Owners of sailing barges, windmills and heritage building yards lift spars, millstones and timbers with rope tackle. They need a triple pulley block for 24 mm fibre rope, used in pairs with the fall led to a windlass, close to the line of the tackle. The rope's standing end is made fast to the beam, never to the block. The block hangs from a hook or a lashing, lies about on deck in salt spray, and gets knocked against varnished spars, which it must not scar. Everything on show must suit a ship of about 1900. Grease is unwelcome near sails and grain, so the block must run without it. A crew must be able to change a worn sheave aboard with hand tools.

We expect to sell 200 a year. The firm has a joinery and a general machine shop, with welding and presswork. Regular suppliers do castings, plastics moulding, forgings, sheet cutting, heat treatment, plating and other coatings, and standard hardware.

| Target | Value |
|---|---|
| Load lifted by a pair of blocks | 1,900 kg |
| Proof load, each block | twice its working load, no lasting set |
| Rope | 24 mm, swelling to 26 mm when wet |
| Rope bend | groove bottom at least 4 rope thicknesses across |
| Gap beside a sheave | 5 mm at most, so that no strand wedges |
| Hook or lashing | up to 40 mm thick |
| Length, hanging point included | 380 mm at most |
| Width along the sheaves' axis | 230 mm at most |
| Breadth | 190 mm at most |
| Mass | 9 kg at most |
| Greasing | none |
| Works cost | 350 dollars |

The designer's answer:

## What the upper block really carries

The upper block carries more than the load, because friction raises the rope's tension toward the fall. With a tenth lost at each sheave, the upper block takes 1,900 / 0.9 = 2,110 kg. The lower block and the rope add a little, so I rate the block at 2,180 kg, or 21.4 kN. Proof is 42.8 kN.

The sheaves don't share this equally. Their loads fall as 1 : 0.81 : 0.66, or about 40, 33 and 27%. The worst sheave is an outer one, with 0.4 × 21.4 = 8.56 kN.

## Keeping the wood out of the load path

Varnished spars and a 1900 look call for a wooden outside. Whether wood should also carry the load is the first choice.

| Option | Result |
|---|---|
| Pin bears in the boards, hanging point bolted to them | A drying crack through the pin hole lies in the load path |
| Two steel straps, one in each outer board | The pin spans 143 mm: 11.69 kN × 71.5 mm − 8.56 kN × 51 mm = 399 Nm, or 267 MPa in a 24.8 mm pin |
| Four straps, one in each board | The pin spans 51 mm at most: 105 Nm, 70 MPa |
| Six straps, a pair to each sheave | Partitions grow from 19 to 28 mm for little gain |

Stainless steel 316 yields at about 205 MPa. With two straps, the pin would have to be about 35 mm thick to pass proof, and its bend would tilt the outer bushes. I take four straps. The 70 MPa treats the worst sheave as a point load on a single span, 20.5 mm from one strap and 30.9 mm from the other.

The outer straps lie in grooves in the cheeks, the inner ones in the partitions' faces toward the middle slot. All lie below the wood as drawn, the outer ones by 1.25 mm, so the sheaves don't rub on them while the boards are dry. If soaked boards swell at the rate I expect of the sheaves, each cheek moves out by 67 × 1.1 / 30.5 = 2.4 mm and its strap stands proud. The outer straps' place and play must be changed to suit before release.

## Sheave size from rope and breadth

Four rope thicknesses ask for 96 mm at the groove bottom. I choose 112 mm, 4.7 thicknesses. A rope on each side makes 160 mm, and 4 mm of cover beyond each gives a shell 168 mm broad. The sheave is 124 mm over its rims, with a groove 6 mm deep and of 14 mm radius, which seats a swollen rope.

The pin sits 9 mm tailward of the shell's middle. At the crown, 32 mm is open between the groove bottom and the hollowed spacer. At the tail, only 4 mm is left beyond the rim, so the rope can't be led round the wrong side.

Each sheave is 30.5 mm thick in a 32 mm slot. I expect about 1.1 mm of swelling when soaked, which 1.5 mm of play should absorb.

## Light sheaves that need no grease

Plastic sheaves would show. Cast bronze ones, even with half their volume cored out, weigh 1.3 kg each and take the block to over 10 kg. Solid acacia keeps it under 9 kg.

Wood needs a bearing. A phosphor bronze bush runs on the fixed pin with 0.2 mm of play. Eight graphite plugs in its wall leave a dry film. Pressure is 8,560 / (24.8 × 30.5) = 11.3 MPa. A flange on one face and a brass back plate on the other clamp the wood between three copper rivets' heads. Sleeve, flange and plate together press on the wood with 8,560 / 1,240 mm² = 7 MPa.

## From pin to hook in one piece

The four straps join a cross-head over the crown, and a 26 mm round bail rises from that. Its bow is 58 mm wide inside. Bare steel would scar a varnished spar, so two halves of 3 mm leather, glued on and laced together, cover bail and cross-head. They leave 52 mm, which takes a 40 mm hook.

A bail swinging on a bolt would add two eyes, a bolt and wearing joints where zinc soon goes. It would also use some of the 162 mm that the length limit leaves above the shell. The hook or lashing already lets the block line up, so the bail is fixed.

| Way to make the binding | Result |
|---|---|
| Welded from bar and strip | Weld pull spoils the fit of four parallel straps; crevices rust |
| Milled from solid | About four fifths of the block becomes chips; too dear for the cost aim |
| Cast | Pores could hide in the only load path |
| Forged, straps milled afterwards | One sound piece; dies are bearable at 200 a year |

I take the S355 forging. The hardest-worked strap is an inner one beside the worst sheave. It carries 3.4 + 3.5 = 6.9 kN on 128 mm² beside the pin hole, or 54 MPa. For the bow I estimate 152 MPa and for the cross-head 94 MPa, both still to be tested.

## Getting a worn sheave out

A riveted pin would be cheap but can't be drawn aboard. This pin has a square head sunk in one cheek, so it can't turn. A screwed brass cover over the head keeps it in, and a second cover keeps dirt from the far end. With the covers off, a mallet and drift free the pin, and the sheaves slide out sideways. The tapered point draws straps and sheaves into line on the way back.

The shell itself need never open, so four 8 mm rivets close it for good. In shallow seats their heads would stand 2.6 mm proud of the cheeks, and the covers 1 mm, enough to scar a spar. Both are therefore sunk to lie 1 mm below the wood. The rivets' seats are 18 mm wide, which leaves room for the riveting tool, and a loosened cover drops out when the block is turned over.

## Materials and processes

| Piece | Material | Process | What it asks of the shape |
|---|---|---|---|
| Cheeks, partitions | ash, grain lengthwise | routed from two sides, oiled | groove ends and recess corners keep the cutter's radius |
| Crown and tail spacers | ash | routed, oiled | hollows of round section, no feather edges |
| Sheaves | acacia | disc routed from plank, turned, drilled | groove open to a round tool |
| Bushes | phosphor bronze | turned, drilled | chamfered ends |
| Back plates, covers | brass C260 | cut from sheet, countersunk, tumbled | metal left under each countersink |
| Pin | stainless steel 316 | turned, head milled | clearance comes off the shaft |
| Binding | steel S355 | forged, milled, drilled, galvanised, painted | parted in the bow's plane; rounded strap roots; pin holes with room for zinc |
| Shell rivets | mild steel S235 | sawn, plated, peened in place | plain rod |

Bought parts are M8 washers, 8 × 5 mm graphite plugs, 4 × 35 mm copper rivets, 3 × 16 mm brass wood screws and the leather halves, which a saddler cuts and punches to pattern.

## Order of assembly

1. Glue the plugs into the bushes and ream the bores. Bed bush and back plate in each sheave on wet epoxy, turn them until the rivets enter, and close the rivets.
2. Stack cheek, spacers, partition, spacers, partition, spacers and cheek.
3. Fit washers and shell rivets, and peen them.
4. Slide the binding in from the crown.
5. Slide the sheaves in from the side and drive the pin home.
6. Screw on the covers, then proof-load the block and spin each sheave.
7. Look over the bare bail, then glue the leather halves on and lace them together.

## Check against the brief

| Target | Verdict |
|---|---|
| 1,900 kg lifted | To be tested: rated 2,180 kg against 2,110 kg plus tackle, but the wooden sheaves have yet to prove it |
| Proof at twice working load | Missed at the sheaves, where 14 MPa would dent acacia across the grain. The rest is to be tested; I expect about 304 MPa at the bow, near yield but under it |
| Wet rope of 26 mm | Met: 32 mm opening |
| Rope bend | Met: 4.7 thicknesses |
| Gap beside sheave | Met at the rim, where a strand would enter: 1.5 mm at the boards, 4.0 mm at most over a strap |
| 40 mm hook | Met: 52 mm inside the leather |
| Length | Met: 341 mm over the leather |
| Width | Met: 198 mm over the cheeks |
| Breadth | Met: 168 mm |
| Mass | To be weighed: about 7.7 kg as drawn (steel 3.9, wood 3.0, bronze and brass 0.7, leather 0.1), and 8.3 kg with densified sheaves, whose weight I have guessed |
| No greasing | Plugs provided; life to be tested |
| Salt spray | Not shown: the stainless pin will hasten the loss of zinc in the straps' holes; a barrier between them has to be worked out, then tried in spray |
| No scars on varnished spars | Met: the boards are wood, rivet heads and brass covers lie 1 mm below them, and leather covers bail and cross-head |
| Sheave changed aboard | Met: screwdriver, mallet and drift |
| Look of about 1900 | Met: wood, brass, leather and brown paint; the covers' screws are brass too, as stainless heads would look out of place |
| Works cost | Not costed: dies, forging and shop hours have still to be priced against the 350 dollars; served by the forging, routed boards, cut sheet and bought hardware |

These weak spots stay open:

- The bail doesn't swing, so a rigid anchorage out of line would bend it. The block must be marked for hook or lashing only.
- A hook will wear through the leather inside the bow, which then has to be renewed.
- Leather holds salt water against the bail and cross-head and hides rust there. It must come off once a year for a look at the bare steel, and be renewed.
- Bush pressure is above the 10 MPa I would like, and reaches 13.6 MPa on the bronze between the plugs. Wear at that pressure has to be worked out, and pin and bush made thicker if it is too fast.
- Proof puts 14 MPa on the sheave's wood, partly across the grain. The rating of a wooden sheave at this load rests on the proof test. Even robinia, a dense wood sold as acacia, takes a lasting set across the grain at about 13 MPa dry and 8 MPa wet. The sheaves must therefore be cut from cross-laminated densified wood, whose swelling and price are still to be worked out; no release until a soaked block has passed proof with it.
- The slots have no seals; they drain, but grit can enter, so the life test must include it.
- A cracked board means drilling out the shell rivets.

The densified wood isn't in the model yet, which still has solid acacia sheaves.

design.py (build123d, millimetres) builds the pieces and their assembly, and ends with product, the parts list, where each made piece names the folder of its shop programs. Its other words: bodies: what moves as one, the first standing still; joins: how the copies of a body hold; joints: a tree, each at 0 in the pose drawn; order: each copy with the way it comes from, and how far; show: about six seconds of the product at work; stands: false if it is held, hung or bolted down; mounted: what a wall, door or bench holds; set: formed after fitting; carries: the load of its use; yearly: how many are made in a year; spec: the ratings, loads, sizes and flows of such a product.

FILE: design.py
"""Triple wooden pulley block, iron-bound inside, for 24 mm fibre rope and a working load of 2,180 kg."""
from math import asin, atan2, cos, degrees, hypot, radians, sin, sqrt, tan

from build123d import *


# The block's own axes: X from crown to tail, Y across the boards, Z along the pin.
# Shell
LENGTH, BREADTH = 218, 168
SIDE_R, CORNER_R = 170, 30
CHEEK_T, PARTITION_T, SLOT_W = 32, 19, 32
SLOT_CROWN, SLOT_TAIL = 70, 75  # from the middle to the slot's ends
BEVEL = 10  # round the outside of each cheek
EASE = 2.5  # chamfer on the slots' edges, dying out toward the spacers
HOLLOW_R, HOLLOW_DEPTH = 16, 9  # rope way through the crown spacer
MOUTH_R, MOUTH_ANGLE, MOUTH_Y = 14, 35, 60  # bevel round each mouth of the rope way, and where it starts
SCOOP_R, SCOOP_Y = 18, 52  # rope leads on the tail spacer, just under the line of the sheave's groove
RIVET_D, RIVET_HOLE, RIVET_X, RIVET_Y = 8, 8.4, 88, 32
RIVET_HEAD_D, RIVET_HEAD_H = 13, 2.5
WASHER_D, WASHER_BORE, WASHER_T = 16, 8.4, 1.6  # ISO 7089 M8
SEAT_D, SEAT_DEPTH = 18, 5.1  # washer and rivet head lie below the wood
# Sheave and bush
SHEAVE_D, SHEAVE_T, RIM_BREAK = 124, 30.5, 0.6
ROPE_R, ROPE_DEPTH = 14, 6
BUSH_D, BUSH_PLAY = 35, 0.4  # the bush slips in, and is turned until its rivets enter
FLANGE_D, FLANGE_T, BACK_PLATE_T, FLANGE_PLAY = 60, 4, 3, 0.7
PLUG_D, PLUG_L, PLUG_HOLE = 8, 5, 8.1  # graphite
PLUG_ROWS, PLUG_FIRST, PLUG_PITCH = 4, 10, 5  # two plugs a row; the rows overlap along the bore
BUSH_RIVET_D, BUSH_RIVET_HOLE, BUSH_RIVET_HEAD, BUSH_RIVET_R, BUSH_RIVETS = 4, 4.2, 8, 24, 3  # BS 4620
BREAK = 0.5  # chamfer on turned metal edges
# Pin and its covers
PIN_X = 9  # toward the tail, so that the rope passes at the crown only
PIN_HOLE, PIN_PLAY = 25, 0.2
PIN_POINT, PIN_TAPER = 4, 12  # off the radius, and over what length: the point draws straps and sheaves into line
PIN_END_ROOM = 4  # under the far cover, for the wood to shrink
BOARD_HOLE, STRAP_HOLE = 25.5, 25.25  # the pin clears the wood and bears in the straps, whose holes have room for the zinc
HEAD_D, HEAD_FLATS, HEAD_T = 32, 26, 12
SOCKET_PLAY, SOCKET_R = 0.6, 3.5  # square recess for the pin's head
COVER_D, COVER_T, COVER_PLAY, COVER_SUNK = 50, 2, 1, 3  # sunk by more than its thickness, to lie below the wood
SCREW_D, SCREW_L, SCREW_HEAD, SCREW_X = 3, 16, 6, 21
SCREW_HOLE, PILOT_D, PILOT_DEPTH = 3.4, 2.1, 17.5
# Binding: a fixed bail in line with the shell, in one piece with a cross-head and four straps
BAIL_D, BAIL_R, BAIL_TOP = 26, 42, 120  # top: height over the crown
BAIL_SPREAD, LEG, FLARE_R, FLARE = 12, 40, 80, 18  # each leg's angle and straight length, and its outward sweep
CROSS_HEAD_T, BLEND, ROOT_R = 16, 4, 5.5  # BLEND rounds the bail's feet, ROOT_R the straps' roots
STRAP_T, STRAP_W, STRAP_END = 6.5, 45, 35
STRAP_LEAD, WEDGE = 10, 12  # length and half angle of the tip that finds the groove
IRON_PLAY, CROWN_GAP = 0.9, 4  # from the wood to the straps and to the cross-head
OUTER_PLAY = 1.25  # on both faces of the outer straps, for the scatter and swelling of the stacked boards
LEATHER_T, LEATHER_SEAM, LEATHER_EDGE = 3, 1, 1  # seam: gap between the laced halves; edge: how far they stop short of the cross-head's underside

CROWN = -LENGTH / 2
SIDE_C = SIDE_R - BREADTH / 2  # from the middle to the centre of a side's arc
SLOT_Y = sqrt(SIDE_R**2 - SLOT_CROWN**2) - SIDE_C  # half the breadth at the slot's end
EASE_SAG = BREADTH / 2 - EASE - SLOT_Y
EASE_R = (SLOT_CROWN**2 + EASE_SAG**2) / (2 * EASE_SAG)
PITCH = SLOT_W + PARTITION_T
PARTITION_Z, CHEEK_Z = SLOT_W / 2, SLOT_W / 2 + PITCH  # their grooved faces
OUTSIDE_Z = CHEEK_Z + CHEEK_T
GROOVE_DEPTH = STRAP_T + 2 * OUTER_PLAY
SHOULDER = CROWN - CROWN_GAP  # where the straps meet the cross-head
STRAP_ZS = [side * (z + STRAP_T / 2) for side in (1, -1) for z in (CHEEK_Z + OUTER_PLAY, PARTITION_Z + IRON_PLAY)]
FORK_W, FORK_TOP, FORK_TIP = 2 * max(STRAP_ZS) + STRAP_T, SHOULDER - CROSS_HEAD_T, PIN_X + STRAP_END
SOCKET_DEPTH = COVER_SUNK + SOCKET_PLAY + HEAD_T
PIN_D, PIN_L = PIN_HOLE - PIN_PLAY, 2 * OUTSIDE_Z - SOCKET_DEPTH - COVER_SUNK - PIN_END_ROOM
RIVETS = [(a * RIVET_X, b * RIVET_Y) for a in (-1, 1) for b in (-1, 1)]
SCREWS = [(PIN_X + a * SCREW_X, 0) for a in (-1, 1)]
PLUGS = [Pos(Z=-PLUG_FIRST - row * PLUG_PITCH) * Rot(Z=turn + row * 180 / PLUG_ROWS) * Rot(Y=90) for row in range(PLUG_ROWS) for turn in (0, 180)]
WASHER_Z = OUTSIDE_Z - SEAT_DEPTH
RIVET_GRIP = 2 * (WASHER_Z + WASHER_T)
BOW_X = CROWN - BAIL_TOP + BAIL_D / 2 + BAIL_R  # centre of the bow
BOTTOM = (Align.CENTER, Align.CENTER, Align.MIN)
TOP = (Align.CENTER, Align.CENTER, Align.MAX)


def oval():
    """Outline of the shell: two long arcs and blunt ends."""
    with BuildSketch() as sketch:
        Rectangle(LENGTH, 2 * BREADTH)
        for side in (1, -1):
            with Locations((0, side * SIDE_C)):
                Circle(SIDE_R, mode=Mode.INTERSECT)
        fillet(sketch.vertices(), CORNER_R)
    return sketch.sketch


def oval_end(slot_end):
    """What lies beyond the slot: the outline of a spacer."""
    with BuildSketch() as sketch:
        add(oval())
        split(bisect_by=Plane.YZ.offset(slot_end))
    return sketch.sketch


def strap_groove():
    # Open toward the crown, so that the binding slides in
    start, end = CROWN - STRAP_W, FORK_TIP + IRON_PLAY
    with BuildSketch() as sketch:
        with Locations(((start + end) / 2, 0)):
            SlotOverall(end - start, STRAP_W + 2 * IRON_PLAY)
    return sketch.sketch


def head_socket():
    # Keeps the pin from turning
    with BuildSketch() as sketch:
        with Locations((PIN_X, 0)):
            RectangleRounded(HEAD_FLATS + SOCKET_PLAY, HEAD_FLATS + SOCKET_PLAY, SOCKET_R)
    return sketch.sketch


def eased_edges():
    """What the chamfers take off both long edges of a face at z = 0."""
    y = BREADTH / 2 - EASE
    with BuildPart() as cut:
        with BuildSketch(Plane.YZ):
            Polygon((y - 1, -1), (y + 2 * EASE, -1), (y + 2 * EASE, 2 * EASE), align=None)
        revolve(axis=Axis((0, y - EASE_R, 0), (0, 0, 1)), revolution_arc=degrees(asin(LENGTH / 2 / EASE_R)))
        mirror(about=Plane.YZ)
        mirror(about=Plane.XZ)
    return cut.part


def board(thickness):
    """What cheek and partition share. The grooved face is z = 0."""
    with BuildPart() as part:
        extrude(oval(), thickness)
        extrude(strap_groove(), GROOVE_DEPTH, mode=Mode.SUBTRACT)
        add(eased_edges(), mode=Mode.SUBTRACT)
        with Locations((PIN_X, 0)):
            Hole(BOARD_HOLE / 2)
        with Locations(*RIVETS):
            Hole(RIVET_HOLE / 2)
    return part.part


def make_cheek():
    outside = Plane.XY.offset(CHEEK_T)
    with BuildPart() as cheek:
        add(board(CHEEK_T))
        chamfer(cheek.faces().sort_by(Axis.Z)[-1].outer_wire().edges(), BEVEL)
        extrude(outside * head_socket(), -SOCKET_DEPTH, mode=Mode.SUBTRACT)
        with Locations(outside):
            with Locations((PIN_X, 0)):
                Hole((COVER_D + COVER_PLAY) / 2, COVER_SUNK)
            with Locations(*RIVETS):
                Hole(SEAT_D / 2, SEAT_DEPTH)
            with Locations(*SCREWS):
                Hole(PILOT_D / 2, PILOT_DEPTH)
    return cheek.part


def make_partition():
    with BuildPart() as partition:
        add(board(PARTITION_T))
        add(Pos(Z=PARTITION_T) * Rot(X=180) * eased_edges(), mode=Mode.SUBTRACT)
    return partition.part


def spacer(slot_end):
    with BuildPart() as part:
        extrude(oval_end(slot_end), SLOT_W / 2, both=True)
        with Locations((RIVET_X, RIVET_Y), (RIVET_X, -RIVET_Y)):
            Hole(RIVET_HOLE / 2)
    return part.part


def make_crown_spacer():
    with BuildPart() as crown:
        add(spacer(SLOT_CROWN))
        with Locations((SLOT_CROWN + HOLLOW_DEPTH - HOLLOW_R, 0)):
            Cylinder(HOLLOW_R, BREADTH, rotation=(90, 0, 0), mode=Mode.SUBTRACT)
        with Locations(*[Rot(X=flip) * Pos(SLOT_CROWN + HOLLOW_DEPTH, MOUTH_Y) * Rot(Z=-MOUTH_ANGLE) * Pos(-MOUTH_R) for flip in (0, 180)]):
            Cylinder(MOUTH_R, 4 * MOUTH_R, rotation=(90, 0, 0), mode=Mode.SUBTRACT)
    return crown.part


def make_tail_spacer():
    with BuildPart() as tail:
        add(spacer(SLOT_TAIL))
        with Locations((0, SCOOP_Y + SCOOP_R), (0, -SCOOP_Y - SCOOP_R)):
            Cylinder(SCOOP_R, 2 * LENGTH, rotation=(0, 90, 0), mode=Mode.SUBTRACT)
    return tail.part


def make_sheave():
    with BuildPart() as sheave:
        Cylinder(SHEAVE_D / 2, SHEAVE_T)
        chamfer(sheave.edges().filter_by(GeomType.CIRCLE), RIM_BREAK)
        Torus(SHEAVE_D / 2 - ROPE_DEPTH + ROPE_R, ROPE_R, mode=Mode.SUBTRACT)
        with Locations((0, 0, SHEAVE_T / 2)):
            CounterBoreHole(BUSH_D / 2, (FLANGE_D + FLANGE_PLAY) / 2, FLANGE_T)
        with Locations(Rot(X=180) * Pos(Z=SHEAVE_T / 2)):
            Hole((FLANGE_D + FLANGE_PLAY) / 2, BACK_PLATE_T)
        with PolarLocations(BUSH_RIVET_R, BUSH_RIVETS):
            Hole(BUSH_RIVET_HOLE / 2)
    return sheave.part


def make_bush():
    # Self-lubricating flanged bronze bearing, riveted into the sheave and flush with both its faces
    with BuildPart() as bush:
        Cylinder((BUSH_D - BUSH_PLAY) / 2, SHEAVE_T, align=TOP)
        Cylinder(FLANGE_D / 2, FLANGE_T, align=TOP)
        Hole(PIN_HOLE / 2)
        levels = bush.edges().filter_by(GeomType.CIRCLE).group_by(Axis.Z)
        chamfer(levels[0] + levels[-1], BREAK)
        with PolarLocations(BUSH_RIVET_R, BUSH_RIVETS):
            CounterSinkHole(BUSH_RIVET_HOLE / 2, BUSH_RIVET_HEAD / 2, counter_sink_angle=90)
        with Locations(*PLUGS):
            Cylinder(PLUG_HOLE / 2, BUSH_D, align=BOTTOM, mode=Mode.SUBTRACT)
    return bush.part


def make_plug():
    # Graphite, reamed flush with the bore: it rubs off on the pin and keeps a dry film there
    with BuildPart() as plug:
        with Locations((0, 0, PIN_HOLE / 2 - 1)):
            Cylinder(PLUG_D / 2, PLUG_L, align=BOTTOM)
        Cylinder(PIN_HOLE / 2, SHEAVE_T, rotation=(0, 90, 0), mode=Mode.SUBTRACT)
    return plug.part


def make_back_plate():
    # Takes the rivets' heads, so that the wood is clamped between metal
    with BuildPart() as plate:
        Cylinder(FLANGE_D / 2, BACK_PLATE_T, align=TOP)
        Hole(BUSH_D / 2)
        with PolarLocations(BUSH_RIVET_R, BUSH_RIVETS):
            CounterSinkHole(BUSH_RIVET_HOLE / 2, BUSH_RIVET_HEAD / 2, counter_sink_angle=90)
    return plate.part


def make_bush_rivet():
    # Countersunk copper rivet, closed flush
    head = (BUSH_RIVET_HEAD - BUSH_RIVET_D) / 2
    with BuildPart() as rivet:
        Cylinder(BUSH_RIVET_D / 2, SHEAVE_T)
        with Locations(*[Rot(X=flip) * Pos(Z=SHEAVE_T / 2) for flip in (0, 180)]):
            Cone(BUSH_RIVET_D / 2, BUSH_RIVET_HEAD / 2, head, align=TOP)
    return rivet.part


def make_pin():
    # The underside of the square head is z = 0
    with BuildPart() as pin:
        with BuildSketch():
            Circle(HEAD_D / 2)
            Rectangle(HEAD_FLATS, HEAD_FLATS, mode=Mode.INTERSECT)
        extrude(amount=HEAD_T)
        Cylinder(PIN_D / 2, PIN_L - PIN_TAPER, align=TOP)
        with Locations((0, 0, -PIN_L)):
            Cone(PIN_D / 2 - PIN_POINT, PIN_D / 2, PIN_TAPER, align=BOTTOM)
    return pin.part


def make_cover():
    with BuildPart() as cover:
        Cylinder(COVER_D / 2, COVER_T, align=BOTTOM)
        with Locations((SCREW_X, 0, COVER_T), (-SCREW_X, 0, COVER_T)):
            CounterSinkHole(SCREW_HOLE / 2, SCREW_HEAD / 2, counter_sink_angle=90)
    return cover.part


def make_screw():
    with BuildPart() as screw:
        with BuildSketch(Plane.XZ):
            r, head = SCREW_D / 2, SCREW_HEAD / 2
            Polygon((0, 0), (0, -SCREW_L), (r, 1.2 * SCREW_D - SCREW_L), (r, r - head), (head, 0), align=None)
        revolve(axis=Axis.Z)
        Box(SCREW_HEAD, 0.8, 0.8, align=TOP, mode=Mode.SUBTRACT)
    return screw.part


def make_washer():
    with BuildPart() as washer:
        Cylinder(WASHER_D / 2, WASHER_T, align=BOTTOM)
        Hole(WASHER_BORE / 2)
    return washer.part


def make_shell_rivet():
    """A rod, peened over a washer at each end."""
    z, r = RIVET_GRIP / 2, RIVET_HEAD_D / 2
    with BuildPart() as rivet:
        with BuildSketch(Plane.XZ):
            with BuildLine():
                Polyline((0, z + RIVET_HEAD_H), (0, 0), (RIVET_D / 2, 0), (RIVET_D / 2, z), (r, z))
                TangentArc((0, z + RIVET_HEAD_H), (r, z), tangent=(1, 0))
            make_face()
        revolve(axis=Axis.Z)
        mirror(about=Plane.XY)
    return rivet.part


def comb():
    # The cross-head over the crown and the four straps that hang the pin from it, seen edgeways and long at both ends
    half, lead = STRAP_T / 2, FORK_TIP - STRAP_LEAD
    with BuildSketch() as sketch:
        with Locations((SHOULDER, 0)):
            Rectangle(2 * CROSS_HEAD_T, FORK_W, align=(Align.MAX, Align.CENTER))
        with Locations(*[(0, z) for z in STRAP_ZS]):
            Polygon((SHOULDER, -half), (lead, -half), (lead + half / tan(radians(WEDGE)), 0), (lead, half), (SHOULDER, half), align=None)
        fillet(sketch.vertices().group_by(Axis.X)[1], ROOT_R)
    return sketch.sketch


def bail(diameter=BAIL_D):
    with BuildPart() as part:
        with BuildLine(Plane.XZ) as path:
            bow = CenterArc((BOW_X, 0), BAIL_R, 180, BAIL_SPREAD - 90)
            leg = PolarLine(bow @ 1, LEG, BAIL_SPREAD)
            JernArc(leg @ 1, leg % 1, FLARE_R, FLARE)
        with BuildSketch(), Locations((BOW_X - BAIL_R, 0)):
            Circle(diameter / 2)
        sweep(path=path.wire())
        mirror(about=Plane.XY)
    return part.part


def forging(prongs):
    """The prongs, rounded over the cross-head and at the tips, with the bail blended in."""
    with BuildPart() as part:
        with BuildSketch(), Locations(((FORK_TOP + FORK_TIP) / 2, 0)):
            SlotOverall(FORK_TIP - FORK_TOP, STRAP_W)
        extrude(amount=FORK_W, both=True)
        add(prongs, mode=Mode.INTERSECT)
        add(bail())
        fillet(part.edges(Select.NEW), BLEND)
    return part.part


def make_binding():
    """One forging from bow to pin, with no joint in the load's path."""
    prongs = extrude(Plane.XZ * comb(), STRAP_W, both=True)
    with BuildPart() as binding:
        add(forging(prongs))
        with Locations((PIN_X, 0)):
            Hole(STRAP_HOLE / 2)
    return binding.part


def make_leather():
    # Half of the cover on bail and cross-head, parted in the bow's plane and laced to the other half
    binding = make_binding()  # made first, or its raw prongs would join the leather
    with BuildPart() as leather:
        with Locations((FORK_TOP + STRAP_W / 2, 0)):
            Cylinder(STRAP_W / 2 + LEATHER_T, FORK_W + 2 * LEATHER_T)
        add(bail(BAIL_D + 2 * LEATHER_T))
        with Locations((SHOULDER - LEATHER_EDGE, LEATHER_SEAM / 2)):
            Box(2 * BAIL_TOP, BREADTH, 2 * BREADTH, align=(Align.MAX, Align.MIN, Align.CENTER), mode=Mode.INTERSECT)
        add(binding, mode=Mode.SUBTRACT)
    return leather.part


REACH = LENGTH / 2 + BAIL_TOP - BAIL_D / 2
TILT = asin((SIDE_R - BAIL_D / 2 - LEATHER_T) / hypot(REACH, SIDE_C)) - atan2(SIDE_C, REACH)
TAILWARD = (0, cos(TILT), sin(TILT))
BLOCK = Plane((0, 0, SIDE_R - SIDE_C * cos(TILT)), x_dir=TAILWARD, z_dir=(1, 0, 0)).location
SIDES = [BLOCK, BLOCK * Rot(X=180)]
SLOTS = [BLOCK * Pos(Z=k * PITCH) for k in (-1, 0, 1)]
AXLES = [slot * Pos(PIN_X) for slot in SLOTS]

if __name__ == "__main__":
    cheek, partition, crown_spacer, tail_spacer = make_cheek(), make_partition(), make_crown_spacer(), make_tail_spacer()
    sheave, bush, plug, back_plate, bush_rivet = make_sheave(), make_bush(), make_plug(), make_back_plate(), make_bush_rivet()
    shell_rivet, washer, cover, screw, leather = make_shell_rivet(), make_washer(), make_cover(), make_screw(), make_leather()
    assembly = Compound(children=[
        *[side * Pos(Z=CHEEK_Z) * cheek for side in SIDES],  # Cheek
        *[side * Pos(Z=PARTITION_Z) * partition for side in SIDES],  # Partition
        *[slot * Rot(Z=180) * crown_spacer for slot in SLOTS],  # Crown spacer
        *[slot * tail_spacer for slot in SLOTS],  # Tail spacer
        *[BLOCK * Pos(x, y) * shell_rivet for x, y in RIVETS],  # Shell rivet
        *[side * Pos(x, y, WASHER_Z) * washer for side in SIDES for x, y in RIVETS],  # Washer
        *[axle * sheave for axle in AXLES],  # Sheave
        *[axle * Pos(Z=SHEAVE_T / 2) * bush for axle in AXLES],  # Bush
        *[axle * Pos(Z=SHEAVE_T / 2) * place * plug for axle in AXLES for place in PLUGS],  # Graphite plug
        *[axle * Rot(X=180) * Pos(Z=SHEAVE_T / 2) * back_plate for axle in AXLES],  # Back plate
        *[axle * place * bush_rivet for axle in AXLES for place in PolarLocations(BUSH_RIVET_R, BUSH_RIVETS)],  # Bush rivet
        BLOCK * make_binding(),  # Binding-1
        *[side * leather for side in SIDES],  # Leather
        BLOCK * Pos(PIN_X, 0, OUTSIDE_Z - SOCKET_DEPTH) * make_pin(),  # Pin-1
        *[side * Pos(PIN_X, 0, OUTSIDE_Z - COVER_SUNK) * cover for side in SIDES],  # Cover
        *[side * Pos(x, y, OUTSIDE_Z - COVER_SUNK + COVER_T) * screw for side in SIDES for x, y in SCREWS],  # Cover screw
    ])


def put(name, numbers, way, travel):
    return {"put": [f"{name}-{n}" for n in numbers], "from": way, "travel": travel}


def bush_rivets(sheave):
    return range(BUSH_RIVETS * (sheave - 1) + 1, BUSH_RIVETS * sheave + 1)


def plugs(sheave):
    return range(len(PLUGS) * (sheave - 1) + 1, len(PLUGS) * sheave + 1)


RIGHT, LEFT = (1, 0, 0), (-1, 0, 0)
CROWNWARD, ACROSS = [-v for v in TAILWARD], (0, -sin(TILT), cos(TILT))
SHEAVES = (1, 2, 3)
WORKING_LOAD = 21400  # each block is proof-loaded to twice this
SHARES = (0.27, 0.33, 0.4)  # of the load on each sheave while hauling, with a tenth lost at each
TARRED = "teak"  # the wood is ash, browned with linseed oil and pine tar
OXIDE = "#74503a paint"

product = {
    "name": "Triple wooden pulley block",
    "yearly": 200,
    "pieces": {
        "Cheek": {"folder": "cheek", "material": "ash", "finish": TARRED},
        "Partition": {"folder": "partition", "material": "ash", "finish": TARRED},
        "Crown spacer": {"folder": "crown_spacer", "material": "ash", "finish": TARRED},
        "Tail spacer": {"folder": "tail_spacer", "material": "ash", "finish": TARRED},
        "Shell rivet": {"folder": "shell_rivet", "material": "mild steel S235", "finish": OXIDE, "set": True},
        "Washer": {"bought": "ISO7089 M8", "finish": OXIDE},
        "Sheave": {"folder": "sheave", "material": "acacia", "finish": "acacia"},
        "Bush": {"folder": "bush", "material": "phosphor bronze", "finish": "bronze"},
        "Graphite plug": {"bought": f"graphite bearing plug {PLUG_D} x {PLUG_L}", "material": "graphite", "finish": "graphite", "grams": 0.4},
        "Back plate": {"folder": "back_plate", "material": "brass C260", "finish": "brass"},
        "Bush rivet": {"bought": "BS 4620 solid rivet 4 x 35, 90 degree countersunk", "material": "copper", "finish": "copper", "set": True},
        "Binding": {"folder": "binding", "material": "structural steel S355", "finish": OXIDE},  # forged hot, normalised and galvanised
        "Leather": {"bought": f"leather cover half, {LEATHER_T} mm thick, cut and punched to pattern", "material": "leather", "finish": OXIDE, "grams": 40},  # dyed to the paint's brown
        "Pin": {"folder": "pin", "material": "stainless steel 316", "finish": "stainless steel"},
        "Cover": {"folder": "cover", "material": "brass C260", "finish": "brass"},
        "Cover screw": {"bought": f"WOOD {SCREW_D}x{SCREW_L}", "material": "brass C260", "finish": "brass"},
    },

    "bodies": {"shell": ["Cheek-1"], **{f"sheave {s}": [f"Sheave-{s}", f"Bush-{s}", f"Back plate-{s}", *[f"Bush rivet-{n}" for n in bush_rivets(s)], *[f"Graphite plug-{n}" for n in plugs(s)]] for s in SHEAVES}},
    "joins": [
        *[[f"Shell rivet-{n}", f"Washer-{w}", "stake"] for n, far in zip((1, 2, 3, 4), (6, 5, 8, 7)) for w in (n, far)],
        *[[f"{plate}-{s}", f"Sheave-{s}", "glue"] for s in SHEAVES for plate in ("Bush", "Back plate")],  # bedded in epoxy, which fills the play, and riveted while it is wet
        *[[f"Graphite plug-{n}", f"Bush-{s}", "glue"] for s in SHEAVES for n in plugs(s)],  # epoxy; the sheave shuts them in from behind
        *[[f"Leather-{n}", "Binding-1", "glue"] for n in (1, 2)],  # and laced to each other
        *[[f"Bush rivet-{n}", f"{plate}-{s}", "stake"] for s in SHEAVES for n in bush_rivets(s) for plate in ("Bush", "Back plate")],
    ],
    "joints": [{"name": f"sheave {s}", "type": "hinge", "on": "shell", "moves": f"sheave {s}", "at": axle.position, "axis": RIGHT} for s, axle in zip(SHEAVES, AXLES)],
    "order": [
        {"put": ["Cheek-2"]},
        put("Crown spacer", [1], RIGHT, 40), put("Tail spacer", [1], RIGHT, 40), put("Partition", [2], RIGHT, 40),
        put("Crown spacer", [2], RIGHT, 40), put("Tail spacer", [2], RIGHT, 40), put("Partition", [1], RIGHT, 40),
        put("Crown spacer", [3], RIGHT, 40), put("Tail spacer", [3], RIGHT, 40), put("Cheek", [1], RIGHT, 40),
        put("Washer", [1, 2, 3, 4], RIGHT, 20), put("Washer", [5, 6, 7, 8], LEFT, 20),
        put("Shell rivet", [1, 2, 3, 4], RIGHT, RIVET_GRIP + 20),
        put("Binding", [1], CROWNWARD, LENGTH),
        *[step for s in SHEAVES for step in (
            {"group": f"bushed sheave {s}", "steps": [
                {"put": [f"Bush-{s}"]}, *[put("Graphite plug", [n], Plane(BLOCK * place).z_dir, 20) for n, place in zip(plugs(s), PLUGS)],
                put("Sheave", [s], LEFT, 40), put("Back plate", [s], LEFT, 20), put("Bush rivet", bush_rivets(s), LEFT, 40)]},
            {"put": [f"@bushed sheave {s}"], "from": ACROSS, "travel": BREADTH})],
        put("Pin", [1], RIGHT, PIN_L + 20),
        put("Cover", [1], RIGHT, 20), put("Cover screw", [1, 2], RIGHT, 25),
        put("Cover", [2], LEFT, 20), put("Cover screw", [3, 4], LEFT, 25),
        put("Leather", [1], ACROSS, BREADTH), put("Leather", [2], [-v for v in ACROSS], BREADTH),
    ],
    "show": [{"move": {f"sheave {s}": turn * (2 * s - 1) for s in SHEAVES}, "seconds": 3} for turn in (240, 0)],

    "stands": False, "mounted": ["Binding-1"],  # in use it hangs by its bail
    "carries": [{"on": [f"Sheave-{s}" for s in SHEAVES], "newtons": WORKING_LOAD, "way": TAILWARD}],
    "spec": {"loads": [{"on": f"Sheave-{s}", "newtons": share * WORKING_LOAD, "way": TAILWARD} for s, share in zip(SHEAVES, SHARES)]},
}
